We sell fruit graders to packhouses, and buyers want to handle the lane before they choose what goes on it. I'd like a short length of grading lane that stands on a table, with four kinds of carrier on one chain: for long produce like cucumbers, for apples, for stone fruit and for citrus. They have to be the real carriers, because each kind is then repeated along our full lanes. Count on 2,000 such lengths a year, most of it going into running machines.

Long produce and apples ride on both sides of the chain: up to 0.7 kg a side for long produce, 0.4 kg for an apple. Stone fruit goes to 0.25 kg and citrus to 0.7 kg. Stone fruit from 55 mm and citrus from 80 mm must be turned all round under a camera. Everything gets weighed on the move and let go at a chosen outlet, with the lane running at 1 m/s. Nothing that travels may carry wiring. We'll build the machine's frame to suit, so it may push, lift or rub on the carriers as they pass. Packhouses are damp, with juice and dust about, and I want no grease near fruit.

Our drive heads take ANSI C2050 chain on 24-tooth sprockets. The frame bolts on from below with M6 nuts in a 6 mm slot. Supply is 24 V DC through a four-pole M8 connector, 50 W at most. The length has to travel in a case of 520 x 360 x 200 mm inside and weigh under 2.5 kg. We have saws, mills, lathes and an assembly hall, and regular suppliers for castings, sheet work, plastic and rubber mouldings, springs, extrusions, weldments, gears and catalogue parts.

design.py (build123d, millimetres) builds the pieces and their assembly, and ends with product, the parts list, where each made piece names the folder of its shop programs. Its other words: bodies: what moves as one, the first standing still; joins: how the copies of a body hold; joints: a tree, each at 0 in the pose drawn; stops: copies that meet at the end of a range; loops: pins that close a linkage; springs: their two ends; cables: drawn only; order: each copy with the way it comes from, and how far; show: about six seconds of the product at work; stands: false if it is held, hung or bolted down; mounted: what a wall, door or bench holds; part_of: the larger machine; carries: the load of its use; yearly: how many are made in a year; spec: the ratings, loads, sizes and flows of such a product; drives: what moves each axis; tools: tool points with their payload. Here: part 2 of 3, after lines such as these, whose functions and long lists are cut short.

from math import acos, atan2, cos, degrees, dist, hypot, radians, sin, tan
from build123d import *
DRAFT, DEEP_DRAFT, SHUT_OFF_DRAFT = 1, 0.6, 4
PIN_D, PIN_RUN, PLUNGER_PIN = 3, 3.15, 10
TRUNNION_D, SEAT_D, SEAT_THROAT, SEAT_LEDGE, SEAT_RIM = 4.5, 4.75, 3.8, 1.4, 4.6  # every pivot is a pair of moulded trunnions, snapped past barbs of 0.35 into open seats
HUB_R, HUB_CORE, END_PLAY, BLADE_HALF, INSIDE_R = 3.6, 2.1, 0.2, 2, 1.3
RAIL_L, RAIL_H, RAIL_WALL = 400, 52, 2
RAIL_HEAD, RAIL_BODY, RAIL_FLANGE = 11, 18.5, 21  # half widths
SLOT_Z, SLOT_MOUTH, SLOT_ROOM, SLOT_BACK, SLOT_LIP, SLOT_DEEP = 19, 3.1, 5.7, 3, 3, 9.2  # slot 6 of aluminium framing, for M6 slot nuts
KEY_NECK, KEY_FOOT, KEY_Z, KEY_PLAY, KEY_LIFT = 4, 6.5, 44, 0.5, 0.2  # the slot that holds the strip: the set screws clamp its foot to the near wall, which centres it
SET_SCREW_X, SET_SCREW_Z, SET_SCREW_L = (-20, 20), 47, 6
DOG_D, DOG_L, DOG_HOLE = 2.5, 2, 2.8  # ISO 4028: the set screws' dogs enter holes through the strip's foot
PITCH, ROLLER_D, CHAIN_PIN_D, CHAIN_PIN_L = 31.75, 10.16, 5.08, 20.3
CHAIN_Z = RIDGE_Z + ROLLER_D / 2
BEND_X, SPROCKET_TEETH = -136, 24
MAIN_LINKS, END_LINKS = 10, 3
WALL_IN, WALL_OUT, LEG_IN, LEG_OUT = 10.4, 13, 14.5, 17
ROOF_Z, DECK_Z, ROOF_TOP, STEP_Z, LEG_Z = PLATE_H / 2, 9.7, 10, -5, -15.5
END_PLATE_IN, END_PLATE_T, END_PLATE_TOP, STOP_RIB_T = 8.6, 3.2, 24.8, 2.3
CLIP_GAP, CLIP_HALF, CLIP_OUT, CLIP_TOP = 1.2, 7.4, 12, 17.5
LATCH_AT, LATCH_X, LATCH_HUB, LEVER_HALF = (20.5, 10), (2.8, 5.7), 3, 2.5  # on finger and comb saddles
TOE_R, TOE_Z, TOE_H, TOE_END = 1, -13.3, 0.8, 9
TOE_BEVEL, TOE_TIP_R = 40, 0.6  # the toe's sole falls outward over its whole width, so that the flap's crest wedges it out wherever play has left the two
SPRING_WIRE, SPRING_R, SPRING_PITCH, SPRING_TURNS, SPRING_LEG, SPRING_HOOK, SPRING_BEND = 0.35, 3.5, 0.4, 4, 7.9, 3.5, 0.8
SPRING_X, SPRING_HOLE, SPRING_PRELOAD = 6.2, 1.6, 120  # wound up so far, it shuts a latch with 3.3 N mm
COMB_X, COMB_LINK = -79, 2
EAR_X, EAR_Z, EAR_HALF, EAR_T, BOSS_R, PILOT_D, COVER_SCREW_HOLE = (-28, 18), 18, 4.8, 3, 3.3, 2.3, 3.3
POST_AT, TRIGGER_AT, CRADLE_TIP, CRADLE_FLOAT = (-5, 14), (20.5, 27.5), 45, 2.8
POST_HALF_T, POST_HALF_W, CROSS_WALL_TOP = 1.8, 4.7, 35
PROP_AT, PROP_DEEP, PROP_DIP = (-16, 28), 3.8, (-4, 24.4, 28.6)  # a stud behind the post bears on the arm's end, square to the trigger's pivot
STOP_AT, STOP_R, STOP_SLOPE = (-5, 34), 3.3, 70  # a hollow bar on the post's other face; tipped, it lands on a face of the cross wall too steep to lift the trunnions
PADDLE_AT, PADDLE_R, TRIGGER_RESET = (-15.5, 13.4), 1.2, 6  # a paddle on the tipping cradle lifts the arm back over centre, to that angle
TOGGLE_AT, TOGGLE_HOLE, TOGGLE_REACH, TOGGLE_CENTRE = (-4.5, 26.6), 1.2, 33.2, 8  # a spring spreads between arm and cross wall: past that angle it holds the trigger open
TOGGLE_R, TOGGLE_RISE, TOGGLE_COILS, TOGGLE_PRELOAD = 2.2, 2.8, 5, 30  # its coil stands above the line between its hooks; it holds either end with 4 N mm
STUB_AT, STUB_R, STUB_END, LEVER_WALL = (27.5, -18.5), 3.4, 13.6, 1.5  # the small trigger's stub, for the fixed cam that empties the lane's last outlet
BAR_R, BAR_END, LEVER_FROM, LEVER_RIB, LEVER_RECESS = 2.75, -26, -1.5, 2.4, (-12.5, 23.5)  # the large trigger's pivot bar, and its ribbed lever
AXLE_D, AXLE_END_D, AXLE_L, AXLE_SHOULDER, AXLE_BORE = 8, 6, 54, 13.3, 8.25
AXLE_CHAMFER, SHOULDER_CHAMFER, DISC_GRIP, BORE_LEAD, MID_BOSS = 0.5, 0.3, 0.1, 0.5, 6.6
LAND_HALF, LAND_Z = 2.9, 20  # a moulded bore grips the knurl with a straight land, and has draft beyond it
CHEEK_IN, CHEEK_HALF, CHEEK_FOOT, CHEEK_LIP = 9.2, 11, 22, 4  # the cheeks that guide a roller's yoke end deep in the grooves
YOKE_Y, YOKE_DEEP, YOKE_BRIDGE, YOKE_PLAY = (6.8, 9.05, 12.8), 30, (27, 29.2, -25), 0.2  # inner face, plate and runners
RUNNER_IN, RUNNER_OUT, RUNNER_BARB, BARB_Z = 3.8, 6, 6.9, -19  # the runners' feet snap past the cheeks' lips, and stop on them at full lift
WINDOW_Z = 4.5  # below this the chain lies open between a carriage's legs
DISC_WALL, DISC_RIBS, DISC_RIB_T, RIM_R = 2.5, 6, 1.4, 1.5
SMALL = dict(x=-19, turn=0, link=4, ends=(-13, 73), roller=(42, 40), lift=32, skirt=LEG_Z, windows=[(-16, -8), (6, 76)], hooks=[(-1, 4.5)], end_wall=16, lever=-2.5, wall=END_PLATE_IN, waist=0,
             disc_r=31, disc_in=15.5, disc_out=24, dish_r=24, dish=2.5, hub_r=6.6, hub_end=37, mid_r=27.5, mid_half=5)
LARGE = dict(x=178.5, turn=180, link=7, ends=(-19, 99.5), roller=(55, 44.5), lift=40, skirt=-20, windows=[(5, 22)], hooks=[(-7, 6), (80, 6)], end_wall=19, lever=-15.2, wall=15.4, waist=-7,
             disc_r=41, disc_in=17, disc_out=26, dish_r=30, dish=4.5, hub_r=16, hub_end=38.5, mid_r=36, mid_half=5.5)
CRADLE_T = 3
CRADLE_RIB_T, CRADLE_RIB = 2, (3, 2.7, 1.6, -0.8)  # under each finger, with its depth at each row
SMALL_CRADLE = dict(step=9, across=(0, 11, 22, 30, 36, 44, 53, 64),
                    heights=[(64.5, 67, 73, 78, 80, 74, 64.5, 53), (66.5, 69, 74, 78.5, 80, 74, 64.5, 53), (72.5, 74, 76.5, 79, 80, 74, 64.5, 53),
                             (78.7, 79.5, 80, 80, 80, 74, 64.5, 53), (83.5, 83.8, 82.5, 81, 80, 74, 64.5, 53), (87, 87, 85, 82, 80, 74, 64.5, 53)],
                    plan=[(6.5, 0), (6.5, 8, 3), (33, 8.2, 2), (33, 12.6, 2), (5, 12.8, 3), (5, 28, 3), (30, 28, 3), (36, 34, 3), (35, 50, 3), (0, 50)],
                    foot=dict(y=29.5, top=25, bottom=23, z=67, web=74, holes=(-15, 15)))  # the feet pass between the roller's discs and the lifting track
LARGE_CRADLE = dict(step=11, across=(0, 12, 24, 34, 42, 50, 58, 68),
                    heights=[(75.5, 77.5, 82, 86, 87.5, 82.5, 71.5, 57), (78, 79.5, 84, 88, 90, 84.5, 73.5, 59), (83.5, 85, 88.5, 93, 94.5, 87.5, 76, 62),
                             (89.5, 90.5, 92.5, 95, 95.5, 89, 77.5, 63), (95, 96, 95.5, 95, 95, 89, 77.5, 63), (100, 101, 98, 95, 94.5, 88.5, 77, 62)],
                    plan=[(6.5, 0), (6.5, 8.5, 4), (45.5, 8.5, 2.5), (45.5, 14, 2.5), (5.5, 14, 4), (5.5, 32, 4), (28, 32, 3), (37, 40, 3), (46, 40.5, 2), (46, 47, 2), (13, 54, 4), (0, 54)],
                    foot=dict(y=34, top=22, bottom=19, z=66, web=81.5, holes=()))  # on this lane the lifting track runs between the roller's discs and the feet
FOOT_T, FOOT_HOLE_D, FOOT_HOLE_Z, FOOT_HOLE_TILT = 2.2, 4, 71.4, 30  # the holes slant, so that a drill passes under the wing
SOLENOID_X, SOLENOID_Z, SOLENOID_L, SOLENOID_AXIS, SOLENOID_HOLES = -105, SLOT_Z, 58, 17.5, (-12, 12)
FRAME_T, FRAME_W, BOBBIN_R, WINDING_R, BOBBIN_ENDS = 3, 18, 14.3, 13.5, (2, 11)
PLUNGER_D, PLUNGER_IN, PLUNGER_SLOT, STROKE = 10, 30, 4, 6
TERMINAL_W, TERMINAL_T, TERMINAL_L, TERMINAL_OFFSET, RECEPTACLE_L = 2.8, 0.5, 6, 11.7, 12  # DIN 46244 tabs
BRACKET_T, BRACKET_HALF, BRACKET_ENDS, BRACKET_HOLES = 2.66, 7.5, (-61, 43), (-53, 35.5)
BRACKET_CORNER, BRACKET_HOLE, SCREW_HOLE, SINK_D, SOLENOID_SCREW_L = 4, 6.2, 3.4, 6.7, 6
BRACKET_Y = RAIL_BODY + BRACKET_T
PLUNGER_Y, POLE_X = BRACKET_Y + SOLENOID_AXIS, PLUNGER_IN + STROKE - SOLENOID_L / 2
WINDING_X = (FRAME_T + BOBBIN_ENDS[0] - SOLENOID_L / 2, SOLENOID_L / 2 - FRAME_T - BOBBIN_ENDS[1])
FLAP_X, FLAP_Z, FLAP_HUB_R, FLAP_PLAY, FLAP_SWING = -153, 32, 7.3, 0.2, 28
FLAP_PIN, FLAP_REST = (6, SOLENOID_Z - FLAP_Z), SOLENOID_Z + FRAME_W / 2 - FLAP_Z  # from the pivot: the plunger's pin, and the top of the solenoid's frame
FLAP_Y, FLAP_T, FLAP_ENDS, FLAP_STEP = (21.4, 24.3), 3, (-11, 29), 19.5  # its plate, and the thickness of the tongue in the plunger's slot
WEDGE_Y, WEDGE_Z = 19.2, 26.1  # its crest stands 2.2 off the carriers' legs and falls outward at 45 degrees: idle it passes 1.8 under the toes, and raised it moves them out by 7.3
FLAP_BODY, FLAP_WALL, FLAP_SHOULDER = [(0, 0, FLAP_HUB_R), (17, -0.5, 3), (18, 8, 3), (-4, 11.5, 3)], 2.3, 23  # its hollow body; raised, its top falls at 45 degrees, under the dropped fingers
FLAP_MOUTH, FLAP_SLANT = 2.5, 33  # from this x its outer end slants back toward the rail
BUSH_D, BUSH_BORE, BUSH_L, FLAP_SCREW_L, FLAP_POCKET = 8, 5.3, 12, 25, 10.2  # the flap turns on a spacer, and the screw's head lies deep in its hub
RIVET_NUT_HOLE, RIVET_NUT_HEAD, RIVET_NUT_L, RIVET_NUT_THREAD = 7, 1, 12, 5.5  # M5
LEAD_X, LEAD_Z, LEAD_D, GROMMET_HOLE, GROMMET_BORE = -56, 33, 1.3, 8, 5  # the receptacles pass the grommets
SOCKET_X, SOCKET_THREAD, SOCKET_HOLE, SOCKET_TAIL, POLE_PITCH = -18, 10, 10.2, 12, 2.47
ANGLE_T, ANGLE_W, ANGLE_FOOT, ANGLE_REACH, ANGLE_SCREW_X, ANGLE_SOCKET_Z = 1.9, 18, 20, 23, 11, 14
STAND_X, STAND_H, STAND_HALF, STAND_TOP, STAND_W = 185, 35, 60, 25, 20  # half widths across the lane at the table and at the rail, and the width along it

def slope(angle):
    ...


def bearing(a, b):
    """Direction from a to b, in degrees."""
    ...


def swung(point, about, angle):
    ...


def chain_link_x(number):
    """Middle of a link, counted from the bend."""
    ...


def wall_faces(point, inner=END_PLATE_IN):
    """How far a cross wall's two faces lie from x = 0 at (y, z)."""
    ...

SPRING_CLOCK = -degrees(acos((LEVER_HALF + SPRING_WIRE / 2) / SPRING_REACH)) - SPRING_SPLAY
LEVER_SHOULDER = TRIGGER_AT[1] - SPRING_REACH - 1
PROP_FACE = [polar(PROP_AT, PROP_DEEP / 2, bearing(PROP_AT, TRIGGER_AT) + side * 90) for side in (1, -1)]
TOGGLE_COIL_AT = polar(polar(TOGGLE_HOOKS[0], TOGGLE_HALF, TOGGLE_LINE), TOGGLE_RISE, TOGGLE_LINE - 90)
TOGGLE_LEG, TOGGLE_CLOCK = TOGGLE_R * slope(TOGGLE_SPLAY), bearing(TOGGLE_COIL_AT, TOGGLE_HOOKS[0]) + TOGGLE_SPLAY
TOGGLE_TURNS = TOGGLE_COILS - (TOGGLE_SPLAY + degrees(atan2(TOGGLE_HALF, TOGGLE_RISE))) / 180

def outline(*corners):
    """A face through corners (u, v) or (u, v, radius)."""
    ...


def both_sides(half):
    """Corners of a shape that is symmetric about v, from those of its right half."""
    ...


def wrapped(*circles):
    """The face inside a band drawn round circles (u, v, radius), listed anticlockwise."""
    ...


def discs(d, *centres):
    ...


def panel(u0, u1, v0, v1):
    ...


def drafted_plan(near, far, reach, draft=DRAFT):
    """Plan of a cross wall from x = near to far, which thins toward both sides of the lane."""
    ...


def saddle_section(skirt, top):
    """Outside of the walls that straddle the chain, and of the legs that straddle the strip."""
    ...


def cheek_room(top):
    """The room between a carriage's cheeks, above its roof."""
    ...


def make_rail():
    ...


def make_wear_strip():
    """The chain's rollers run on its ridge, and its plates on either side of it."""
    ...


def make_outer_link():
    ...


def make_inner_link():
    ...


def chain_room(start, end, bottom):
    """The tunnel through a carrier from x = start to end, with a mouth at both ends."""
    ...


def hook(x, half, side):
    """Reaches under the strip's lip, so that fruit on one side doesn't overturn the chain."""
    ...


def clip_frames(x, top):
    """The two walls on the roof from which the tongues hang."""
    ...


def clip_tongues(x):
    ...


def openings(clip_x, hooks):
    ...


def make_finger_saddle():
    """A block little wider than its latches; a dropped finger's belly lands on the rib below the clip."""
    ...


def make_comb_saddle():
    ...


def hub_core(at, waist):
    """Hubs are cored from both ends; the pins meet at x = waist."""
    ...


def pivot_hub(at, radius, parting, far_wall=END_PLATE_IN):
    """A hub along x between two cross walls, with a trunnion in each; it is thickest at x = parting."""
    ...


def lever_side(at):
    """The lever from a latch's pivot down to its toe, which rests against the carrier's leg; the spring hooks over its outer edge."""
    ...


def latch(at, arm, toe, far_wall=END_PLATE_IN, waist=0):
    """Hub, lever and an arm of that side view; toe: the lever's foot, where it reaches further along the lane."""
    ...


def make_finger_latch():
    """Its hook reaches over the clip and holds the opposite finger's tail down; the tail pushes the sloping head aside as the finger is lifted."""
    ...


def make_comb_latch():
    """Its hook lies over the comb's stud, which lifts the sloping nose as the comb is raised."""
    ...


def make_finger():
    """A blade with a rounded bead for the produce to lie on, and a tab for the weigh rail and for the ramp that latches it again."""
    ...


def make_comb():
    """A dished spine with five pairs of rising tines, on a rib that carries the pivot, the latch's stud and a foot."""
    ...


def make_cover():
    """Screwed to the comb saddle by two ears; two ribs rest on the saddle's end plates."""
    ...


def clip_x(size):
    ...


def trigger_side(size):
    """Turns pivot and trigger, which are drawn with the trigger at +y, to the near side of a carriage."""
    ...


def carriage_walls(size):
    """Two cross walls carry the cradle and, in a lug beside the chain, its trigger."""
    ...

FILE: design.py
def carriage(size):
    """Two cheeks in the roller's grooves guide its yoke; two cross walls carry cradle and trigger."""
    (x0, x1), (axle_x, axle_z), skirt, wall_z = size["ends"], size["roller"], size["skirt"], size["end_wall"]
    lip_z = axle_z + size["lift"] + BARB_Z
    top, wide, narrow = lip_z + CHEEK_LIP, RUNNER_BARB + YOKE_PLAY, RUNNER_OUT + YOKE_PLAY
    with BuildSketch() as side_view:
        add(outline((x0, skirt, 2), (x1, skirt, 2), (x1, wall_z, 2), (x1 - 6, wall_z, 2), (x1 - 12, ROOF_TOP), (x0, ROOF_TOP, 1)))
        add(Pos(axle_x, 0) * outline(*both_sides([(CHEEK_FOOT, ROOF_TOP), (CHEEK_HALF + 1, axle_z - 8, 20), (CHEEK_HALF, top, 3)])))
    guide = Pos(axle_x, 0) * outline(*both_sides([(wide, axle_z - YOKE_DEEP + 1), (wide, lip_z), (narrow, lip_z), (narrow, top - 1.5), (wide + 0.4, top + 1)]))
    with BuildPart() as body:
        extrude(Plane.XZ * side_view.sketch, amount=LEG_OUT + 1, both=True, taper=DRAFT)
        extrude(Plane.YZ * saddle_section(skirt - 1, top + 3), amount=2 * x1, both=True, mode=Mode.INTERSECT)
        for side in (-1, 1):
            for a, b in size["windows"]:
                window = outline((a, skirt - 2), (b, skirt - 2), (b, WINDOW_Z, 2), (a, WINDOW_Z, 2))
                extrude(Plane.XZ.offset(side * (WALL_IN - 1)) * window, amount=side * 10, taper=-DRAFT, mode=Mode.SUBTRACT)
            extrude(Plane.XZ.offset(side * (CHEEK_IN - 1)) * guide, amount=side * 10, taper=-DEEP_DRAFT, mode=Mode.SUBTRACT)
        extrude(Plane.YZ * cheek_room(top + 1), amount=2 * x1, both=True, mode=Mode.SUBTRACT)
        add([clip_frames(clip_x(size), CLIP_TOP), *carriage_walls(size)])
        if axle_z - size["mid_r"] < ROOF_TOP + 1:
            hatch = panel(axle_x - size["mid_r"] / 2, axle_x + size["mid_r"] / 2, -YOKE_Y[0], YOKE_Y[0])
            extrude(Plane.XY.offset(DECK_Z) * hatch, amount=ROOF_Z - 1 - DECK_Z, taper=DEEP_DRAFT, mode=Mode.SUBTRACT)
        extrude(Plane.XY.offset(ROOF_Z) * panel(x1 - 3.5, x1 - 1, -WALL_IN - 1, WALL_IN + 1), amount=wall_z - ROOF_Z - 1, taper=DRAFT)
        add(chain_room(x0, x1, skirt - 2), mode=Mode.SUBTRACT)
        add([hook(*at, side) for at in size["hooks"] for side in (-1, 1)])
        add(openings(clip_x(size), size["hooks"]), mode=Mode.SUBTRACT)
        add(clip_tongues(clip_x(size)))
    return body.part


def make_small_carriage():
    return carriage(SMALL)


def make_large_carriage():
    return carriage(LARGE)


def yoke_room():
    """The room for the middle disc between a yoke's plates."""
    with BuildPart() as room:
        extrude(Plane.YZ * outline(*both_sides([(YOKE_Y[0] + z * slope(DEEP_DRAFT), z) for z in (-YOKE_DEEP - 2, YOKE_DEEP)])), amount=YOKE_BRIDGE[1] + 3, both=True)
    return room.part


def make_roller_yoke():
    """Carries a roller's axle in two plates, whose runners slide in the carriage's cheeks; the origin lies on the axle."""
    (inner, plate, outer), (near, far, bridge_top), low = YOKE_Y, YOKE_BRIDGE, 1 - YOKE_DEEP
    side_view = outline((RUNNER_OUT + 2, RUNNER_OUT + 1, 7), (-RUNNER_OUT - 2, RUNNER_OUT + 1, 7), (-RUNNER_BARB - 3, BARB_Z, 5), (0.1 - far, bridge_top + 1, 1), (0.1 - far, low - 0.1), (RUNNER_BARB + 3, low - 0.1))
    runners = outline(*both_sides([(RUNNER_IN, -RUNNER_OUT + 0.3, 0.8), (RUNNER_IN, low), (RUNNER_OUT - 0.2, low), (RUNNER_BARB, low + 2.5), (RUNNER_BARB, BARB_Z), (RUNNER_OUT, BARB_Z), (RUNNER_OUT, RUNNER_OUT, RUNNER_OUT - 0.2)]))
    with BuildPart() as yoke:
        extrude(Plane.XZ.offset(1 - inner) * side_view, amount=plate + 1 - inner, dir=(0, 1, 0), taper=DRAFT)
        extrude(Plane.XZ.offset(-plate) * runners, amount=outer - plate, dir=(0, 1, 0), taper=DEEP_DRAFT)
        r = AXLE_BORE / 2
        revolve(outline((0, 0), (r, 0), (r, inner - 1), (r + 0.07, outer - 0.4), (r + 0.47, outer), (0, outer)), axis=Axis.Y, mode=Mode.SUBTRACT)
        mirror(about=Plane.XZ)
        add(yoke_room(), mode=Mode.SUBTRACT)
        extrude(Plane.XY.offset(low) * panel(-far, -near, -inner - 1, inner + 1), amount=bridge_top - low, taper=DRAFT)
    return yoke.part


def outer_disc(size):
    """A dished wheel with a hollow hub, by which the lane's track lifts it and its belt spins it; z = 0 is the roller's middle."""
    r, inner, face, dish_r, hub_r, end = (size[k] for k in ("disc_r", "disc_in", "disc_out", "dish_r", "hub_r", "hub_end"))
    floor, wall, bore = face - size["dish"], DISC_WALL, (AXLE_END_D - DISC_GRIP) / 2
    boss = bore + wall
    land = [(bore + (abs(z - LAND_Z) - LAND_HALF) * slope(DRAFT), z) for z in (AXLE_L / 2, LAND_Z + LAND_HALF, LAND_Z - LAND_HALF, AXLE_SHOULDER + BORE_LEAD)]
    back = [(bore + BORE_LEAD, AXLE_SHOULDER), (boss, AXLE_SHOULDER), (boss + 0.2, floor - wall, 0.8), (dish_r - 2, floor - wall), (dish_r + 1, face - wall),
            (r - 3.4, face - wall, 0.8), (r - 3.2, inner), (r - 1.3, inner, 0.7)]
    front = [(r + 0.3, face, RIM_R), (dish_r, face, 2), (dish_r - 3, floor, 2), (hub_r, floor, 0.8), (hub_r - 0.25, end, 0.7)]
    if hub_r > boss + 2 * wall:
        hub = [(hub_r - wall + 0.3, end, 0.7), (hub_r - wall, floor, 0.8), (boss + 0.2, floor, 0.8), (boss, AXLE_L / 2)]
    else:
        hub = [(hub_r - wall + 0.6, end), (hub_r - wall + 0.4, AXLE_L / 2)]
    with BuildPart() as disc:
        revolve(Plane.XZ * outline(*back, *front, *hub, *land), axis=Axis.Z)
        with BuildSketch(Plane.XY.offset(floor - 1)):
            with PolarLocations((boss + dish_r - 4) / 2, DISC_RIBS):
                Rectangle(dish_r - boss - 2, DISC_RIB_T)
        extrude(amount=inner + 1 - floor, taper=DRAFT)
    return disc.part


def middle_disc(size):
    r, half, bore, web = size["mid_r"], size["mid_half"], (AXLE_D - DISC_GRIP) / 2, DISC_WALL / 2
    boss = bore + DISC_WALL
    upper = [(r, 0), (r - 0.3, half, RIM_R), (r - DISC_WALL, half, 0.5), (r - DISC_WALL - 0.2, web, 0.8), (boss, web, 0.8), (boss - 0.2, MID_BOSS), (bore + BORE_LEAD, MID_BOSS),
             (bore + (MID_BOSS - LAND_HALF) * slope(DRAFT), MID_BOSS - BORE_LEAD), (bore, LAND_HALF)]
    with BuildPart() as disc:
        revolve(Plane.XZ * outline(*upper, *[(c[0], -c[1], *c[2:]) for c in reversed(upper[1:])]), axis=Axis.Z)
    return disc.part


def make_small_outer_disc():
    return outer_disc(SMALL)


def make_large_outer_disc():
    return outer_disc(LARGE)


def make_small_middle_disc():
    return middle_disc(SMALL)


def make_large_middle_disc():
    return middle_disc(LARGE)


def make_roller_axle():
    """Knurled under the three discs; the outer ones stop on its shoulders."""
    with BuildPart() as axle:
        Cylinder(AXLE_END_D / 2, AXLE_L)
        chamfer(axle.edges().filter_by(GeomType.CIRCLE), AXLE_CHAMFER)
        Cylinder(AXLE_D / 2, 2 * AXLE_SHOULDER)
        chamfer(axle.edges().filter_by(GeomType.CIRCLE).group_by(SortBy.RADIUS)[-1], SHOULDER_CHAMFER)
    return axle.part


def trigger(size, *toe):
    """A latch whose arm reaches across the carriage and props the post's stud; as the cradle is righted the stud presses the arm down again, but not over centre."""
    (y, z), (dip, low, high), (top, bottom) = TRIGGER_AT, PROP_DIP, PROP_FACE
    arm = outline((y, z + LEVER_HALF), (dip, high, 20), top, bottom, (dip, low, 20), (y, z - LEVER_HALF)) - discs(TOGGLE_HOLE, TOGGLE_AT)
    return latch(TRIGGER_AT, arm, [(lever_side(TRIGGER_AT), size["lever"]), *toe], size["wall"], size["waist"])


def make_small_trigger():
    """An L: the lever, a channel, ends in a hollow round stub."""
    knee, r = (TRIGGER_AT[0] - 0.7, TOE_Z + 11), LEVER_HALF - LEVER_WALL
    web = panel(TRIGGER_AT[0] + LEVER_HALF - TOE_TIP_R, STUB_AT[0], STUB_AT[1] + r, STUB_AT[1] + STUB_R)
    crank = wrapped((*STUB_AT, STUB_R + 0.2), (*knee, LEVER_HALF - 0.5)) + web
    channel = wrapped((TRIGGER_AT[0] - 0.1, TRIGGER_AT[1] - LATCH_HUB - r, r), (TRIGGER_AT[0] + 0.5, TOE_Z, r)) + wrapped((*STUB_AT, STUB_R - LEVER_WALL), (*knee, r / 2))
    with BuildPart() as body:
        add(trigger(SMALL, (crank, SMALL["lever"]), (crank, LATCH_X[1]), (discs(2 * STUB_R, STUB_AT), STUB_END)))
        extrude(Plane.YZ.offset(LATCH_X[0]) * channel, amount=LATCH_X[0] - SMALL["lever"], dir=(-1, 0, 0), taper=-DRAFT, mode=Mode.SUBTRACT)
        extrude(Plane.YZ.offset(LATCH_X[1]) * discs(2 * (STUB_R - LEVER_WALL) - 0.4, STUB_AT), amount=STUB_END, taper=-DRAFT, mode=Mode.SUBTRACT)
    return body.part


def lever_recess():
    """The hollow between the ribs of the large trigger's lever."""
    (low, high), back, front = LEVER_RECESS, LARGE["lever"] + LEVER_RIB, LEVER_FROM - LEVER_RIB
    with BuildPart() as recess:
        window = outline(*[(x, z, 1.2) for x, z in ((back, low), (front, low), (front, LEVER_SHOULDER - 3.5), (LATCH_X[0], LEVER_SHOULDER + 1), (LATCH_X[0], high), (back, high))])
        extrude(Plane.XZ.offset(-LEG_OUT) * window, amount=40, dir=(0, 1, 0), taper=-DRAFT)
        floor = [(LEG_OUT + LEVER_RIB, TOE_Z), (TRIGGER_AT[0] - LEVER_HALF + LEVER_RIB, TRIGGER_AT[1])]
        extrude(Plane.YZ * outline(*floor, *[(0, z) for _, z in reversed(floor)]), amount=-BAR_END, both=True, mode=Mode.SUBTRACT)
    return recess.part


def lever_flank():
    """The room beside the large trigger's lever, below the shoulder for its spring."""
    with BuildPart() as flank:
        extrude(Plane.XZ * outline((LEVER_FROM, -50), (LEVER_FROM, LEVER_SHOULDER - 5, 3), (SPRING_X, LEVER_SHOULDER), (SPRING_X, -50)), amount=50, both=True)
    return flank.part


def make_large_trigger():
    """A broad, ribbed lever under a pivot bar, which reaches on through the cross wall."""
    with BuildPart() as body:
        add(trigger(LARGE))
        outer = -wall_faces(TRIGGER_AT, LARGE["wall"])[1] - END_PLAY
        extrude(Plane.YZ.offset(outer + 1) * discs(TRUNNION_D, TRIGGER_AT), amount=-1)
        extrude(Plane.YZ.offset(outer) * discs(2 * BAR_R, TRIGGER_AT), amount=BAR_END - outer, taper=DEEP_DRAFT)
        add([lever_recess(), lever_flank(), hub_core(TRIGGER_AT, LARGE["waist"])], mode=Mode.SUBTRACT)
    return body.part


def spring_wire(radius=SPRING_R, turns=SPRING_TURNS, leg=SPRING_LEG, hand=-1):
    with BuildLine() as wire:
        coil = Helix(SPRING_PITCH, SPRING_PITCH * turns, radius, lefthand=hand < 0)
        for end, side in ((0, -1), (1, 1)):
            corner = coil @ end + side * leg * Vector(0, hand).rotate(Axis.Z, hand * end * 360 * turns)
            FilletPolyline(coil @ end, corner, corner + (0, 0, side * SPRING_HOOK), radius=SPRING_BEND)
    return wire.wire()


def toggle_wire():
    return spring_wire(TOGGLE_R, TOGGLE_TURNS, TOGGLE_LEG, 1)


def wound(wire):
    with BuildPart() as spring:
        with BuildSketch(Plane(wire @ 0, z_dir=wire % 0)):
            Circle(SPRING_WIRE / 2)
        sweep(path=wire)
    return spring.part


def make_trigger_spring():
    """Sits on a latch's hub, with one leg hooked over the lever and one in the cross wall; it keeps the latch shut while fruit lands."""
    return wound(spring_wire())


def make_toggle_spring():
    """Hooked in a trigger's arm and in the cross wall; it keeps the trigger shut, and once tripped keeps it open until the cradle is on its way."""
    return wound(toggle_wire())


def bowl(form, below, thick=None):
    """The cradle's whole bowl, lowered by below: a shell of that thickness, or all that lies under it."""
    rows = [(side * k * form["step"], row) for side in (-1, 1) for k, row in list(enumerate(form["heights"]))[::side] if k or side > 0]
    with BuildPart() as body:
        for x, row in rows:
            points = both_sides([(y, z - below) for y, z in zip(form["across"], row)][::-1])
            with BuildSketch(Plane.YZ.offset(x)):
                with BuildLine():
                    add(Edge.make_spline([Vector(p) for p in points], parameters=[-y for y, _ in points]))
                    if thick:
                        under = [(y, z - thick) for y, z in points]
                        add(Edge.make_spline([Vector(p) for p in under], parameters=[-y for y, _ in under]))
                        Line(points[0], under[0])
                        Line(points[-1], under[-1])
                    else:
                        Polyline(points[0], (points[0][0], -20), (points[-1][0], -20), points[-1])
                make_face()
        loft()
    return body.part


def cradle_plan(form):
    quarter = form["plan"]
    half = [*[(c[0], -c[1], *c[2:]) for c in reversed(quarter[1:-1])], *quarter[1:-1]]
    return outline(*both_sides(half))


def cradle_underside(form):
    """Post, ribs and weighing feet."""
    foot, top, root = form["foot"], 105, form["heights"][0][0] - CRADLE_T
    with BuildPart() as under:
        low = POST_AT[1] - HUB_R - 0.3
        lean = (top - root + 20) * slope(DEEP_DRAFT)
        extrude(Plane.XZ * outline(*both_sides([(POST_HALF_T, low), (POST_HALF_T, root - 20), (POST_HALF_T + lean, top)])), amount=60, both=True)
        post = both_sides([(POST_HALF_W + 0.3, root - 16, 10), (POST_HALF_W, STOP_AT[1]), (HUB_R + 0.3, low, HUB_R)])
        side_view = outline(*[(POST_AT[0] + c[0], *c[1:]) for c in post], *both_sides([(-foot["y"], foot["web"]), (-foot["y"], top)]))
        extrude(Plane.YZ * side_view, amount=5, both=True, mode=Mode.INTERSECT)
        for side in (-1, 1):
            add(cradle_foot(foot, side, top))
            add(Pos(0, side * (form["across"][1] - 0.7)) * cradle_rib(form, top))
        add(bowl(form, CRADLE_T / 2), mode=Mode.INTERSECT)
    return under.part


def cradle_rib(form, top):
    """Runs under a pair of fingers, and thins toward their tips."""
    keel = [(k * form["step"], row[1] - CRADLE_T - deep) for k, (row, deep) in enumerate(zip(form["heights"], CRADLE_RIB))]
    with BuildPart() as rib:
        extrude(Plane.XZ * outline(*both_sides([*keel, (keel[-1][0], top)])), amount=CRADLE_RIB_T, both=True)
        extrude(Rot(0, 0, 90) * drafted_plan(-CRADLE_RIB_T / 2, CRADLE_RIB_T / 2, keel[-1][0] + 1, DEEP_DRAFT), amount=top, dir=(0, 0, 1), mode=Mode.INTERSECT)
    return rib.part


def foot_hole_plane(foot, side):
    return Plane((0, side * foot["y"], FOOT_HOLE_Z), x_dir=(1, 0, 0), z_dir=(0, side * cos(radians(FOOT_HOLE_TILT)), -sin(radians(FOOT_HOLE_TILT))))


def cradle_foot(foot, side, top):
    y, lean = side * foot["y"], (top - foot["z"]) * slope(DEEP_DRAFT)
    with BuildPart() as plate:
        extrude(Plane.YZ * outline((y - FOOT_T / 2, foot["z"]), (y + FOOT_T / 2, foot["z"]), (y + FOOT_T / 2 + lean, top), (y - FOOT_T / 2 - lean, top)), amount=40, both=True)
        extrude(Plane.XZ * outline(*both_sides([(foot["bottom"], foot["z"], 4), (foot["top"], foot["z"] + 14), (foot["top"] + 1, top)])), amount=60, both=True, mode=Mode.INTERSECT)
        if foot["holes"]:
            extrude(foot_hole_plane(foot, side) * discs(FOOT_HOLE_D, *[(x, 0) for x in foot["holes"]]), amount=4, both=True, mode=Mode.SUBTRACT)
    return plate.part


def cradle(form, far_wall):
    """A spine with two pairs of fingers, between which the roller's discs rise, and two wings; its post has two trunnions, a stud and a paddle for the trigger's arm, and a bar for the stops."""
    with BuildPart() as body:
        add(bowl(form, 0, CRADLE_T))
        extrude(cradle_plan(form), amount=120, mode=Mode.INTERSECT)
        fillet(max(body.faces().sort_by(SortBy.AREA)[-2:], key=lambda f: f.center().Z).edges(), 0.9)
        add(cradle_underside(form))
        fillet([e for e in body.edges().filter_by(GeomType.BSPLINE) if e.length > form["foot"]["top"] and FOOT_T / 2 < abs(e.center().Y) - form["foot"]["y"] < FOOT_T], 1)
        add(pivot_hub(POST_AT, HUB_R, 0, far_wall))
        top, bottom = [(y - 0.04, z) for y, z in PROP_FACE]
        heel = [(bottom[0] - PROP_DEEP, bottom[1] + 0.8, 1), (top[0] - PROP_DEEP, top[1] + 0.5, 1)]
        extrude(Plane.YZ * outline(bottom, *heel, STOP_AT, (POST_AT[0], POST_AT[1] + 5)), amount=POST_HALF_T, both=True)
        extrude(Plane.YZ * outline(top, bottom, *heel), amount=SPRING_X, dir=(1, 0, 0), taper=DEEP_DRAFT)
        extrude(Plane.YZ * wrapped((*POST_AT, PADDLE_R), (*PADDLE_AT, PADDLE_R)), amount=LATCH_X[1], dir=(1, 0, 0), taper=DEEP_DRAFT)
        extrude(Plane.YZ * discs(2 * (STOP_R + far_wall * slope(DEEP_DRAFT)), STOP_AT), amount=far_wall + END_PLATE_T - 0.5, dir=(-1, 0, 0), taper=DEEP_DRAFT)
        add([hub_core(POST_AT, 0), hub_core(STOP_AT, 0)], mode=Mode.SUBTRACT)
    return body.part


def make_small_cradle():
    return cradle(SMALL_CRADLE, SMALL["wall"])


def make_large_cradle():
    return cradle(LARGE_CRADLE, LARGE["wall"])


# ---------------------------------------------------------------- Ejectors
def bracket_outline():
    left, right = BRACKET_ENDS
    return [(x, side * BRACKET_HALF, BRACKET_CORNER) for x, side in ((right, -1), (right, 1), (left, 1), (left, -1))]


def make_ejector_bracket():
    """Flat, with the face toward the rail at z = 0; it serves either side."""
    with BuildPart() as bracket:
        extrude(outline(*bracket_outline()), amount=BRACKET_T)
        extrude(discs(BRACKET_HOLE, *[(x, 0) for x in BRACKET_HOLES]), amount=BRACKET_T, mode=Mode.SUBTRACT)
        with Locations(*[Location((x, 0, 0), (180, 0, 0)) for x in SOLENOID_HOLES]):
            CounterSinkHole(SCREW_HOLE / 2, SINK_D / 2, counter_sink_angle=90)
    return bracket.part


def across(y):
    return Plane.XZ.offset(-y)


def flap_relief():
    """Below the crest the flap's back stands off, to clear the rail's flange."""
    (left, right), low = FLAP_ENDS, -FLAP_HUB_R - 2
    with BuildPart() as relief:
        extrude(across(FLAP_Y[0]) * panel(left - 1, right + 1, low, FLAP_STEP), amount=5, dir=(0, -1, 0), taper=-SHUT_OFF_DRAFT)
    return relief.part


def flap_body(wall):
    """The body's outside, or with a wall its room."""
    start, end, front = FLAP_Y[0], PLUNGER_Y + FLAP_T / 2, FLAP_Y[1]
    top = FLAP_BODY[-1][1] + FLAP_BODY[-1][2]
    with BuildPart() as body:
        extrude(across(start) * wrapped(*[(x, z, r - wall) for x, z, r in FLAP_BODY]), amount=end - wall - start, dir=(0, 1, 0), taper=DEEP_DRAFT)
        for height, fall, turn in ((top, 32, 0), (FLAP_SHOULDER, 45, FLAP_SWING)):
            roof = [(y, height - wall / cos(radians(fall)) - (y - front) * slope(fall)) for y in (start - 1, end + 1)]
            extrude(Rot(0, turn, 0) * (Plane.YZ * outline(*roof, (end + 1, 40), (start - 1, 40))), amount=40, both=True, mode=Mode.SUBTRACT)
        if wall:
            extrude(across(start) * discs(BUSH_D + 2 * wall, (0, 0)), amount=start - end, taper=-DEEP_DRAFT, mode=Mode.SUBTRACT)
            for y, x, z in ((start, 5.5, 4.5), (RAIL_BODY + BUSH_L - 0.5, 7, top)):
                extrude(across(y) * panel(-FLAP_HUB_R, x, -FLAP_HUB_R, z), amount=end - y, dir=(0, 1, 0), taper=-DEEP_DRAFT, mode=Mode.SUBTRACT)
        else:
            extrude(across(start) * discs(2 * FLAP_HUB_R + 0.2, (0, 0)), amount=start - end, taper=DEEP_DRAFT)
            extrude(outline((FLAP_MOUTH, end), (FLAP_MOUTH, end + 1), (-top, end + 1), (-top, end - (FLAP_MOUTH + top) * slope(FLAP_SLANT))), amount=top, both=True, mode=Mode.SUBTRACT)
    return body.part


def make_far_flap():
    """A thick bell crank about y, whose crest is the wedge that swings the latches out; at rest it lies on the solenoid's frame."""
    (back, front), (left, right), crest, (pin_x, pin_z) = FLAP_Y, FLAP_ENDS, WEDGE_Y, FLAP_PIN
    r, face, seat_y = FLAP_HUB_R, PLUNGER_Y - FLAP_T / 2, RAIL_BODY + RIVET_NUT_HEAD
    rest_x = SOLENOID_X - SOLENOID_L / 2 + FRAME_T - FLAP_X
    with BuildPart() as flap:
        plate = outline((-r - 0.5, -r - 0.6, r), (rest_x - 8, -r + 0.3, 3), (rest_x - 4, FLAP_REST), (rest_x + 2, FLAP_REST, 2), (right, WEDGE_Z - 8), (right, WEDGE_Z), (left, WEDGE_Z))
        extrude(across(crest) * plate, amount=front - crest, dir=(0, 1, 0), taper=DEEP_DRAFT)
        section = outline((crest, -r - 1), (front, -r - 1), (front, WEDGE_Z + crest - front), (crest + 0.5, WEDGE_Z - 0.5), (crest, WEDGE_Z - 0.45))
        extrude(Plane.YZ * section, amount=2 * right, both=True, mode=Mode.INTERSECT)
        add(flap_relief(), mode=Mode.SUBTRACT)
        add(flap_body(0))
        tongue = outline((pin_x - 2.5, 3 - r), (pin_x - 7, pin_z - 9, 3), (pin_x + 2.5, pin_z - 9, 3), (pin_x + 7, 4 - r))
        extrude(across(face) * tongue, amount=FLAP_T, dir=(0, 1, 0), taper=DRAFT)
        add(flap_body(FLAP_WALL), mode=Mode.SUBTRACT)
        extrude(Plane.YZ * outline((face - 1, -r), (face, -r), (face + 20 * slope(DEEP_DRAFT), -r - 20), (face - 1, -r - 20)), amount=right, both=True, mode=Mode.SUBTRACT)
        extrude(across(back) * discs(FLAP_POCKET, (0, 0)), amount=back - seat_y - FLAP_PLAY)
        bore, floor = (BUSH_D + FLAP_PLAY) / 2, seat_y + BUSH_L - FLAP_PLAY
        revolve(outline((0, seat_y), (bore, seat_y), (bore + 0.1, floor), (FLAP_POCKET / 2, floor), (FLAP_POCKET / 2 + 0.1, face + FLAP_T), (0, face + FLAP_T)), axis=Axis.Y, mode=Mode.SUBTRACT)
        pulled = swung((pin_x + STROKE, pin_z), (0, 0), -FLAP_SWING)
        with BuildSketch(across(PLUNGER_Y)):
            with Locations(Location(((pin_x + pulled[0]) / 2, (pin_z + pulled[1]) / 2), bearing(FLAP_PIN, pulled))):
                SlotCenterToCenter(dist(FLAP_PIN, pulled) + 1, PIN_RUN)
        extrude(amount=FLAP_T, both=True, mode=Mode.SUBTRACT)
    return flap.part


def make_near_flap():
    with BuildPart() as flap:
        add(make_far_flap())
        mirror(about=Plane.XZ, mode=Mode.REPLACE)
    return flap.part


def make_socket_bracket():
    """An angle with its foot on z = 0; the socket seats on x = 0."""
    t = ANGLE_T
    with BuildPart() as angle:
        extrude(Plane.XZ * outline((-t, 0, 2 * t), (ANGLE_FOOT, 0), (ANGLE_FOOT, t), (0, t, t), (0, ANGLE_REACH), (-t, ANGLE_REACH)), amount=ANGLE_W / 2, both=True)
        fillet(angle.edges().filter_by(Axis.Z).group_by(Axis.X)[-1] + angle.edges().filter_by(Axis.X).group_by(Axis.Z)[-1], BRACKET_CORNER)
        extrude(discs(BRACKET_HOLE, (ANGLE_SCREW_X, 0)), amount=t, mode=Mode.SUBTRACT)
        extrude(Plane.YZ * discs(SOCKET_HOLE, (0, ANGLE_SOCKET_Z)), amount=-t, mode=Mode.SUBTRACT)
    return angle.part


def make_table_foot():
    """Bent like a hat, with its top against the rail at z = 0; its flanges lie on the table."""
    t, top, half, high = ANGLE_T, STAND_TOP, STAND_HALF, STAND_H
    with BuildPart() as foot:
        section = outline(*both_sides([(top, 0, 2 * t), (top, high - t, t), (half, high - t), (half, high), (top - t, high, 2 * t), (top - t, t, t)]))
        extrude(Plane.YZ * section, amount=STAND_W / 2, both=True)
        ends = foot.edges().filter_by(Axis.Z).group_by(Axis.Y)
        fillet(ends[0] + ends[-1], BRACKET_CORNER)
        extrude(discs(BRACKET_HOLE, (0, 0)), amount=t, mode=Mode.SUBTRACT)
    return foot.part


# ---------------------------------------------------------------- Bought parts
def turned(*profile):
    with BuildPart() as body:
        revolve(Plane.XZ * outline(*profile), axis=Axis.Z)
    return body.part


def make_spring_pin():
    """ISO 8752, from z = 0 down."""
    r, end = PIN_D / 2, -PLUNGER_PIN
    with BuildPart() as pin:
        add(turned((r - 0.6, 0), (r - 0.6, end), (r - 0.3, end), (r, end + 0.6), (r, -0.6), (r - 0.3, 0)))
        extrude(panel(-0.18, 0.18, -PIN_D, 0), amount=end, mode=Mode.SUBTRACT)
    return pin.part


def socket_screw(profile, top, across_flats, deep):
    with BuildPart() as screw:
        add(turned(*profile))
        with BuildSketch(Plane.XY.offset(top)):
            RegularPolygon(across_flats / 2, 6, major_radius=False)
        extrude(amount=-deep, mode=Mode.SUBTRACT)
    return screw.part


def make_set_screw():
    shoulder = DOG_L - SET_SCREW_L
    return socket_screw([(0, -SET_SCREW_L), (DOG_D / 2, -SET_SCREW_L), (DOG_D / 2, shoulder), (1.55, shoulder), (2, shoulder + 0.45), (2, 0), (0, 0)], 0, 2, 1.5)


def make_bracket_screw():
    return socket_screw([(0, -10), (2.4, -10), (3, -9.4), (3, 0), (5.25, 0), (5.25, 0.5), (4.75, 1.3), (3.7, 2.4), (2.35, 3.3), (0, 3.3)], 3.3, 4, 2.1)


def make_solenoid_screw():
    return socket_screw([(0, -SOLENOID_SCREW_L), (1.2, -SOLENOID_SCREW_L), (1.5, 0.3 - SOLENOID_SCREW_L), (1.5, -1.85), (3.35, 0), (0, 0)], 0, 2, 1.3)


def make_flap_screw():
    return socket_screw([(0, -FLAP_SCREW_L), (2, -FLAP_SCREW_L), (2.5, 0.5 - FLAP_SCREW_L), (2.5, 0), (4.75, 0), (4.75, 0.4), (4.3, 1.1), (3.3, 2), (2.1, 2.75), (0, 2.75)], 2.75, 3, 1.6)


def make_flap_bush():
    return turned((BUSH_BORE / 2, 0), (BUSH_D / 2, 0), (BUSH_D / 2, BUSH_L), (BUSH_BORE / 2, BUSH_L))

def make_rivet_nut():
    """Its head seats on z = 0; the neck is drawn without the collar that setting folds behind the wall"""
    r, neck_z = RIVET_NUT_HOLE / 2, RIVET_NUT_THREAD - RIVET_NUT_L
    return turned((2.5, -RIVET_NUT_L), (r - 0.4, -RIVET_NUT_L), (r, 0.4 - RIVET_NUT_L), (r, 0), (5, 0), (5, RIVET_NUT_HEAD), (2.8, RIVET_NUT_HEAD), (2.8, neck_z), (2.5, neck_z))


def make_cover_screw():
    with BuildPart() as screw:
        add(turned((0, -9.5), (0.3, -9.5), (1.45, -7.2), (1.45, 0), (2.75, 0), (2.75, 1.4), (1.8, 2.4), (0, 2.4)))
        with BuildSketch(Plane.XY.offset(2.4)):
            Rectangle(3, 0.7)
            Rectangle(0.7, 3)
        extrude(amount=-1.3, mode=Mode.SUBTRACT)
    return screw.part


def make_slot_nut():
    """Slot 6, M6; its shoulders lie on z = 0."""
    with BuildPart() as nut:
        extrude(Plane.YZ.offset(-6) * outline(*both_sides([(3.5, -5), (5.3, -3.2), (5.3, 0), (2.95, 0), (2.95, 0.9)])), amount=17)
        with Locations((8.9, 0, -4.7)):
            Sphere(1.5)
        Hole(3)
    return nut.part


def make_solenoid_frame():
    """The solenoid's pieces lie along x, with the frame's base on z = 0."""
    with BuildPart() as frame:
        Box(SOLENOID_L, FRAME_W, FRAME_T, align=(Align.CENTER, Align.CENTER, Align.MIN))
        end = outline(*both_sides([(FRAME_W / 2, 0), (FRAME_W / 2, SOLENOID_AXIS + FRAME_W / 2, FRAME_W / 2 - 0.5)]))
        for x in (-SOLENOID_L / 2, SOLENOID_L / 2 - FRAME_T):
            extrude(Plane.YZ.offset(x) * end, amount=FRAME_T)
        extrude(Plane.YZ.offset(POLE_X) * discs(PLUNGER_D + 0.2, (0, SOLENOID_AXIS)), amount=SOLENOID_L / 2 - POLE_X)  # the fixed pole
        extrude(Plane.YZ * discs(PLUNGER_D + 0.2, (0, SOLENOID_AXIS)), amount=-SOLENOID_L, mode=Mode.SUBTRACT)
        extrude(discs(3, *[(x, 0) for x in SOLENOID_HOLES]), amount=FRAME_T, mode=Mode.SUBTRACT)
    return frame.part


def coil_ring(*profile):
    with BuildPart() as ring:
        revolve(Plane.XY.offset(SOLENOID_AXIS) * outline(*profile), axis=Axis((0, 0, SOLENOID_AXIS), (1, 0, 0)))
    return ring.part


def solenoid_tabs():
    with BuildPart() as tabs:
        with BuildSketch(Plane.YZ.offset(WINDING_X[1])):
            with Locations((-TERMINAL_OFFSET, SOLENOID_AXIS), (TERMINAL_OFFSET, SOLENOID_AXIS)):
                Rectangle(TERMINAL_T, TERMINAL_W)
        extrude(amount=BOBBIN_ENDS[1] + TERMINAL_L)
    return tabs.part


def make_solenoid_bobbin():
    end, bore, (a, b) = SOLENOID_L / 2 - FRAME_T, PLUNGER_D / 2 + 0.1, WINDING_X
    with BuildPart() as bobbin:
        add(coil_ring((-end, bore), (end, bore), (end, BOBBIN_R, 0.8), (b, BOBBIN_R), (b, bore + 1), (a, bore + 1), (a, BOBBIN_R), (-end, BOBBIN_R)))
        add(solenoid_tabs(), mode=Mode.SUBTRACT)
    return bobbin.part


def make_solenoid_winding():
    (a, b), inner = WINDING_X, PLUNGER_D / 2 + 1.1
    with BuildPart() as winding:
        add(coil_ring((a, inner), (b, inner), (b, WINDING_R), (a, WINDING_R)))
        add(solenoid_tabs())
    return winding.part


def make_solenoid_plunger():
    eye = FLAP_X + FLAP_PIN[0] - SOLENOID_X
    with BuildPart() as plunger:
        extrude(Plane.YZ.offset(eye - 4) * discs(PLUNGER_D, (0, SOLENOID_AXIS)), amount=POLE_X - STROKE - eye + 4)
        with Locations((eye, 0, SOLENOID_AXIS)):
            Box(20, 2 * PLUNGER_D, PLUNGER_SLOT, mode=Mode.SUBTRACT)
            Cylinder(PIN_D / 2, 2 * PLUNGER_D, mode=Mode.SUBTRACT)
    return plunger.part


def make_grommet():
    r, bore = GROMMET_HOLE / 2, GROMMET_BORE / 2
    return turned((bore, 1.2), (bore, -RAIL_WALL - 1.2), (r + 1.3, -RAIL_WALL - 1.2, 0.5), (r + 1.3, -RAIL_WALL), (r, -RAIL_WALL), (r, 0), (r + 1.3, 0), (r + 1.3, 1.2, 0.5))


def make_receptacle():
    """Insulated; the tab goes in at x = 0, between sprung jaws."""
    with BuildPart() as receptacle:
        with BuildSketch(Plane.YZ):
            RectangleRounded(2.4, TERMINAL_W + 1.8, 0.8)
        extrude(amount=RECEPTACLE_L)
        with BuildSketch(Plane.YZ):
            Rectangle(TERMINAL_T - 0.04, TERMINAL_W)
        extrude(amount=TERMINAL_L + 0.5, mode=Mode.SUBTRACT)
    return receptacle.part


def make_socket():
    """M8, A-coded, four poles, with its leads potted in its back; its flange seats on z = 0."""
    r = SOCKET_THREAD / 2
    with BuildPart() as socket:
        add(turned((0, -SOCKET_TAIL), (r, -SOCKET_TAIL), (r, 0), (6.5, 0), (6.5, 2.6), (6.1, 3), (4, 3), (4, -4), (2.7, -4), (2.7, 2.5), (0, 2.5)))
        with BuildSketch(Plane.XY.offset(2.5)):
            with GridLocations(POLE_PITCH, POLE_PITCH, 2, 2):
                Circle(0.55)
        extrude(amount=-6, mode=Mode.SUBTRACT)
    return socket.part


def make_socket_nut():
    with BuildPart() as nut:
        with BuildSketch(Plane.XY.offset(-ANGLE_T)):
            RegularPolygon(6, 6, major_radius=False)
            Circle(SOCKET_THREAD / 2, mode=Mode.SUBTRACT)
        extrude(amount=-2.5)
    return nut.part


# ---------------------------------------------------------------- Places
# Heights are drawn from the rail's underside, which its feet hold at STAND_H above the table
CHAIN = [Pos(chain_link_x(k), 0, STAND_H + CHAIN_Z) for k in range(-END_LINKS, MAIN_LINKS)]
FINGER_SADDLES = CHAIN[:END_LINKS]
COMB_SADDLE = Pos(COMB_X, 0, STAND_H + CHAIN_Z)
SIDES = [place * Rot(0, 0, turn) for place in (*FINGER_SADDLES, COMB_SADDLE) for turn in (180, 0)]  # near, then far
CARRIAGES = [Pos(size["x"], 0, STAND_H + CHAIN_Z) * Rot(0, 0, size["turn"]) for size in (SMALL, LARGE)]
ROLLERS = [place * Pos(size["roller"][0], 0, size["roller"][1]) * Rot(90, 0, 0) for place, size in zip(CARRIAGES, (SMALL, LARGE))]
NEAR_FAR = (-1, 1)
POSTS = [place * trigger_side(size) for place, size in zip(CARRIAGES, (SMALL, LARGE))]
SPRINGS, TOGGLES = ([place * Plane.YZ.offset(SPRING_X).location * Pos(*at) * Rot(0, 0, clock) for place in places]
                    for places, at, clock in ((SIDES, LATCH_AT, SPRING_CLOCK), (POSTS, TOGGLE_COIL_AT, TOGGLE_CLOCK)))


def facing(side, x, out, z):
    """On the near (-1) or far (1) side of the lane, with +z pointing away from it."""
    return Pos(x, side * out, STAND_H + z) * Rot(-side * 90, 0, 0)


def on_ejector(side, x, out, z):
    return facing(side, SOLENOID_X + x, out, z)


SOLENOIDS = [on_ejector(side, 0, BRACKET_Y, SOLENOID_Z) for side in NEAR_FAR]
RECEPTACLES = [place * Pos(SOLENOID_L / 2 - FRAME_T, side * pole * TERMINAL_OFFSET, SOLENOID_AXIS) for side, place in zip(NEAR_FAR, SOLENOIDS) for pole in (-1, 1)]
ANGLE = facing(1, SOCKET_X, RAIL_BODY, SLOT_Z)
SOCKET = Pos(SOCKET_X, RAIL_BODY + ANGLE_SOCKET_Z, STAND_H + SLOT_Z) * Rot(0, 90, 0)
SLOT_NUTS = [*[(side, SOLENOID_X + x) for side in NEAR_FAR for x in BRACKET_HOLES], (1, SOCKET_X + ANGLE_SCREW_X)]
TABLE_FEET = [Pos(end * STAND_X, 0, STAND_H) * Rot(180, 0, 0) for end in (-1, 1)]  # under the rail, with +z pointing down

if __name__ == "__main__":
    finger_saddle, finger_latch, comb_latch = make_finger_saddle(), make_finger_latch(), make_comb_latch()
    finger, comb, cover, cover_screw = make_finger(), make_comb(), make_cover(), make_cover_screw()
    spring, toggle, axle, yoke = make_trigger_spring(), make_toggle_spring(), make_roller_axle(), make_roller_yoke()
    small_disc, large_disc = make_small_outer_disc(), make_large_outer_disc()
    rivet_nut, bush, flap_screw = make_rivet_nut(), make_flap_bush(), make_flap_screw()
    inner, outer, table_foot = make_inner_link(), make_outer_link(), make_table_foot()
    bracket, spring_pin, receptacle, grommet = make_ejector_bracket(), make_spring_pin(), make_receptacle(), make_grommet()
    frame, bobbin, winding, plunger = make_solenoid_frame(), make_solenoid_bobbin(), make_solenoid_winding(), make_solenoid_plunger()
    set_screw, slot_nut, bracket_screw, solenoid_screw = make_set_screw(), make_slot_nut(), make_bracket_screw(), make_solenoid_screw()
    assembly = Compound(children=[
        Pos(0, 0, STAND_H) * make_rail(),  # Rail-1
        Pos(0, 0, STAND_H) * make_wear_strip(),  # Wear strip-1
        *[facing(1, x, KEY_FOOT - KEY_PLAY + SET_SCREW_L - DOG_L, SET_SCREW_Z) * set_screw for x in SET_SCREW_X],  # Set screw
        *[place * inner for place in CHAIN[::2]],  # Inner link
        *[place * outer for place in CHAIN[1::2]],  # Outer link
        *[place * finger_saddle for place in FINGER_SADDLES],  # Finger saddle
        COMB_SADDLE * make_comb_saddle(),  # Comb saddle-1
        *[side * finger_latch for side in SIDES[:-2]],  # Finger latch
        *[side * comb_latch for side in SIDES[-2:]],  # Comb latch
        *[side * finger for side in SIDES[:-2]],  # Finger
        *[side * comb for side in SIDES[-2:]],  # Comb
        *[side * cover for side in SIDES[-2:]],  # Cover
        *[side * Pos(x, 0, EAR_Z + EAR_T) * cover_screw for side in SIDES[-2:] for x in EAR_X],  # Cover screw
        CARRIAGES[0] * make_small_carriage(),  # Small carriage-1
        CARRIAGES[1] * make_large_carriage(),  # Large carriage-1
        *[place * Rot(-90, 0, 0) * yoke for place in ROLLERS],  # Roller yoke
        *[place * axle for place in ROLLERS],  # Roller axle
        ROLLERS[0] * make_small_middle_disc(),  # Small middle disc-1
        ROLLERS[1] * make_large_middle_disc(),  # Large middle disc-1
        *[ROLLERS[0] * Rot(turn, 0, 0) * small_disc for turn in (0, 180)],  # Small outer disc
        *[ROLLERS[1] * Rot(turn, 0, 0) * large_disc for turn in (0, 180)],  # Large outer disc
        POSTS[0] * make_small_trigger(),  # Small trigger-1
        POSTS[1] * make_large_trigger(),  # Large trigger-1
        *[place * spring for place in SPRINGS],  # Trigger spring
        *[place * toggle for place in TOGGLES],  # Toggle spring
        POSTS[0] * make_small_cradle(),  # Small cradle-1
        POSTS[1] * make_large_cradle(),  # Large cradle-1
        *[facing(side, x, RAIL_BODY - SLOT_LIP, SLOT_Z) * slot_nut for side, x in SLOT_NUTS],  # Slot nut
        TABLE_FEET[0] * Pos(0, 0, -SLOT_LIP) * slot_nut,  # Slot nut-6
        TABLE_FEET[1] * Pos(0, 0, -SLOT_LIP) * slot_nut,  # Slot nut-7
        *[on_ejector(side, 0, RAIL_BODY, SLOT_Z) * bracket for side in NEAR_FAR],  # Ejector bracket
        *[on_ejector(side, x, BRACKET_Y, SLOT_Z) * bracket_screw for side in NEAR_FAR for x in BRACKET_HOLES],  # Bracket screw
        *[facing(side, FLAP_X, RAIL_BODY, FLAP_Z) * rivet_nut for side in NEAR_FAR],  # Rivet nut
        *[facing(side, FLAP_X, RAIL_BODY + RIVET_NUT_HEAD, FLAP_Z) * bush for side in NEAR_FAR],  # Flap bush
        *[facing(side, FLAP_X, RAIL_BODY + RIVET_NUT_HEAD + BUSH_L, FLAP_Z) * flap_screw for side in NEAR_FAR],  # Flap screw
        Pos(FLAP_X, 0, STAND_H + FLAP_Z) * make_near_flap(),  # Near flap-1
        Pos(FLAP_X, 0, STAND_H + FLAP_Z) * make_far_flap(),  # Far flap-1
        *[place * frame for place in SOLENOIDS],  # Solenoid frame
        *[place * bobbin for place in SOLENOIDS],  # Solenoid bobbin
        *[place * winding for place in SOLENOIDS],  # Solenoid winding
        *[place * plunger for place in SOLENOIDS],  # Solenoid plunger
        *[facing(side, FLAP_X + FLAP_PIN[0], PLUNGER_Y + PLUNGER_PIN / 2, SOLENOID_Z) * spring_pin for side in NEAR_FAR],  # Plunger pin
        *[place * Pos(x, 0, -BRACKET_T) * Rot(180, 0, 0) * solenoid_screw for place in SOLENOIDS for x in SOLENOID_HOLES],  # Solenoid screw
        *[place * receptacle for place in RECEPTACLES],  # Receptacle
        *[facing(side, LEAD_X, RAIL_BODY, LEAD_Z) * grommet for side in NEAR_FAR],  # Grommet
        ANGLE * make_socket_bracket(),  # Socket bracket-1
        ANGLE * Pos(ANGLE_SCREW_X, 0, ANGLE_T) * bracket_screw,  # Bracket screw-5
        TABLE_FEET[0] * Pos(0, 0, ANGLE_T) * bracket_screw,  # Bracket screw-6
        TABLE_FEET[1] * Pos(0, 0, ANGLE_T) * bracket_screw,  # Bracket screw-7
        *[place * table_foot for place in TABLE_FEET],  # Table foot
        SOCKET * make_socket(),  # Socket-1
        SOCKET * make_socket_nut(),  # Socket nut-1
    ])


# ---------------------------------------------------------------- Product
def spot(place, x, y, z):
    return [round(v, 3) for v in (place * Pos(x, y, z)).position]


def way(place, x, y, z):
    return [round(v, 5) for v in (place * Pos(x, y, z)).position - place.position]


def copies(name, *numbers):
    return [f"{name}-{n}" for n in numbers]


def moulded(name, material, finish="#2a2a2a plastic"):
    return {name: {"folder": name.lower().replace(" ", "_"), "material": material, "finish": finish}}


def thread(male, d, pitch, start, end):
    return {"male": male, "d": d, "pitch": pitch, "from": start, "to": end}


ACETAL, NYLON, GLOSS = "acetal (POM)", "PA6-GF30", "#1e1e20 plastic"
CHAIN_NAME = "double-pitch roller chain C2050, stainless, 13 links with middle holes"
SOLENOID_PULL, SOLENOID_PEAK = 10, 13  # at the start of the stroke, with the coil hot and cold
SOLENOID_NAME = f"pull solenoid 24 V, 20 W, 25% duty, stroke {STROKE}, {SOLENOID_PEAK} N pull, 60 N hold, with return spring, thermal cut-out and two tabs"
SOCKET_NAME = "circular connector M8 A, 4 pins, panel, front mount, 30 V, 3 A, potted, with four leads of 0.25 mm2"
STAINLESS = {"material": "stainless steel 304", "finish": "stainless steel"}
pieces = {
    "Rail": {"folder": "rail", "material": "aluminium 6063-T6", "finish": "anodised aluminium",
             "threads": [thread(False, 4, 0.7, [x, RAIL_HEAD, SET_SCREW_Z], [x, KEY_FOOT, SET_SCREW_Z]) for x in SET_SCREW_X]},
    "Wear strip": {"folder": "wear_strip", "material": "HDPE", "finish": "#2a2a2a plastic"},
    **moulded("Finger saddle", ACETAL), **moulded("Comb saddle", ACETAL), **moulded("Finger latch", "PA6"), **moulded("Comb latch", "PA6"),
    **moulded("Finger", NYLON), **moulded("Comb", NYLON), **moulded("Cover", "PP"),
    **moulded("Small carriage", ACETAL), **moulded("Large carriage", ACETAL), **moulded("Roller yoke", "PA6"), **moulded("Small trigger", "PA6"), **moulded("Large trigger", "PA6"),
    **moulded("Small cradle", NYLON), **moulded("Large cradle", NYLON), **moulded("Near flap", "HDPE"), **moulded("Far flap", "HDPE"),
    **moulded("Small outer disc", "PP", GLOSS), **moulded("Small middle disc", "PP", GLOSS), **moulded("Large outer disc", "PP", GLOSS), **moulded("Large middle disc", "PP", GLOSS),
    "Roller axle": {"folder": "roller_axle", "material": "stainless steel 303", "finish": "stainless steel"},
    **{name: {"folder": name.lower().replace(" ", "_"), "material": "stainless spring steel 301", "finish": "stainless steel", "flexible": True} for name in ("Trigger spring", "Toggle spring")},
    **{name: {"folder": name.lower().replace(" ", "_"), **STAINLESS} for name in ("Ejector bracket", "Socket bracket", "Table foot")},
    **{name: {"bought": CHAIN_NAME, **STAINLESS, "grams": grams} for name, grams in (("Inner link", 27), ("Outer link", 23))},
    # The screws of the rail, the ejectors and the socket bracket go in with thread lock.
    **{name: {"bought": size, **STAINLESS}
       for name, size in (("Bracket screw", "ISO7380 M6x10"), ("Flap screw", f"ISO7380 M5x{FLAP_SCREW_L}"), ("Solenoid screw", f"ISO10642 M3x{SOLENOID_SCREW_L}"), ("Cover screw", "TAPPING 2.9x9.5"))},
    "Set screw": {"bought": f"socket set screw with dog point M4 x {SET_SCREW_L}, ISO 4028, stainless A2", **STAINLESS, "grams": 0.4, "threads": [thread(True, 4, 0.7, [0, 0, 0], [0, 0, DOG_L - SET_SCREW_L])]},
    "Slot nut": {"bought": "T-slot nut for profile, slot 6, M6, drop-in with ball, stainless", **STAINLESS, "grams": 6.1, "threads": [thread(False, 6, 1, [0, 0, 0.9], [0, 0, -5])]},
    "Flap bush": {"bought": f"plain round spacer {BUSH_D} x {BUSH_BORE} x {BUSH_L}, stainless", **STAINLESS, "grams": 2.7},
    "Rivet nut": {"bought": "blind rivet nut M5, flat head, sheet 0.5-3, stainless", **STAINLESS, "grams": 2, "threads": [thread(False, 5, 0.8, [0, 0, RIVET_NUT_THREAD - RIVET_NUT_L], [0, 0, -RIVET_NUT_L])]},
    "Plunger pin": {"bought": "slotted spring pin ISO 8752 3 x 10, heavy duty, stainless", "material": "stainless spring steel 301", "finish": "stainless steel", "grams": 0.33},
    "Solenoid frame": {"bought": SOLENOID_NAME, "material": "mild steel", "finish": "zinc steel", "grams": 54, "threads": [thread(False, 3, 0.5, [x, 0, 0], [x, 0, FRAME_T]) for x in SOLENOID_HOLES]},
    "Solenoid bobbin": {"bought": SOLENOID_NAME, "material": "PA6-GF30", "finish": "#c23a46 plastic", "grams": 12},
    "Solenoid winding": {"bought": SOLENOID_NAME, "material": "copper wire", "finish": "#9c8668 plastic", "grams": 105},
    "Solenoid plunger": {"bought": SOLENOID_NAME, "material": "mild steel", "finish": "blackened steel", "grams": 25},
    "Receptacle": {"bought": "insulated receptacle 2.8 x 0.5, DIN 46245, for 0.25 mm2", "material": "brass, tin plated", "finish": "black plastic", "grams": 0.4},
    "Grommet": {"bought": "rubber grommet for an 8 mm hole, 8 x 5, 2 mm panel", "material": "rubber", "finish": "black rubber", "grams": 0.3, "flexible": True},
    "Socket": {"bought": SOCKET_NAME, "material": "brass, nickel plated", "finish": "nickel", "grams": 6.3, "threads": [thread(True, SOCKET_THREAD, 0.75, [0, 0, -SOCKET_TAIL], [0, 0, 0])]},
    "Socket nut": {"bought": SOCKET_NAME, "material": "brass, nickel plated", "finish": "nickel", "grams": 1, "threads": [thread(False, SOCKET_THREAD, 0.75, [0, 0, -ANGLE_T - 2.5], [0, 0, -ANGLE_T])]},
}

LINKS = [f"{'Outer' if k % 2 else 'Inner'} link-{k // 2 + 1}" for k in range(len(CHAIN))]
HOLDERS = [*copies("Finger saddle", 1, 2, 3), "Comb saddle-1", "Small carriage-1", "Large carriage-1"]
bodies = {
    "rail": ["Rail-1"],
    "chain": [*LINKS[END_LINKS:], *HOLDERS[END_LINKS:], *copies("Cover", 1, 2), *copies("Cover screw", 1, 2, 3, 4)],
    "chain end": [*LINKS[:END_LINKS], *HOLDERS[:END_LINKS]],
}
joins = [[holder, LINKS[END_LINKS + link], "snap"] for holder, link in zip(HOLDERS, (*range(-END_LINKS, 0), COMB_LINK, SMALL["link"], LARGE["link"]))]

TRAVEL, BETWEEN_TRIGGERS, SPROCKET_BEND = 5 * PITCH, -PITCH, 360 / SPROCKET_TEETH
joints = [
    # In service the chain is endless and taut, and the lane's geared motor draws it toward +x; this length is pushed by hand
    {"name": "chain travel", "type": "slide", "on": "rail", "moves": "chain", "at": [0, 0, STAND_H + CHAIN_Z], "axis": [1, 0, 0], "range": [-TRAVEL, TRAVEL], "comes_out": True},
    {"name": "chain bend", "type": "hinge", "on": "chain", "moves": "chain end", "at": [BEND_X, 0, STAND_H + CHAIN_Z], "axis": [0, 1, 0], "slack": True, "after": {"chain travel": -TRAVEL}},
]
stops, loops, drives, springs, train = [], [], [], [], [{"put": LINKS}]
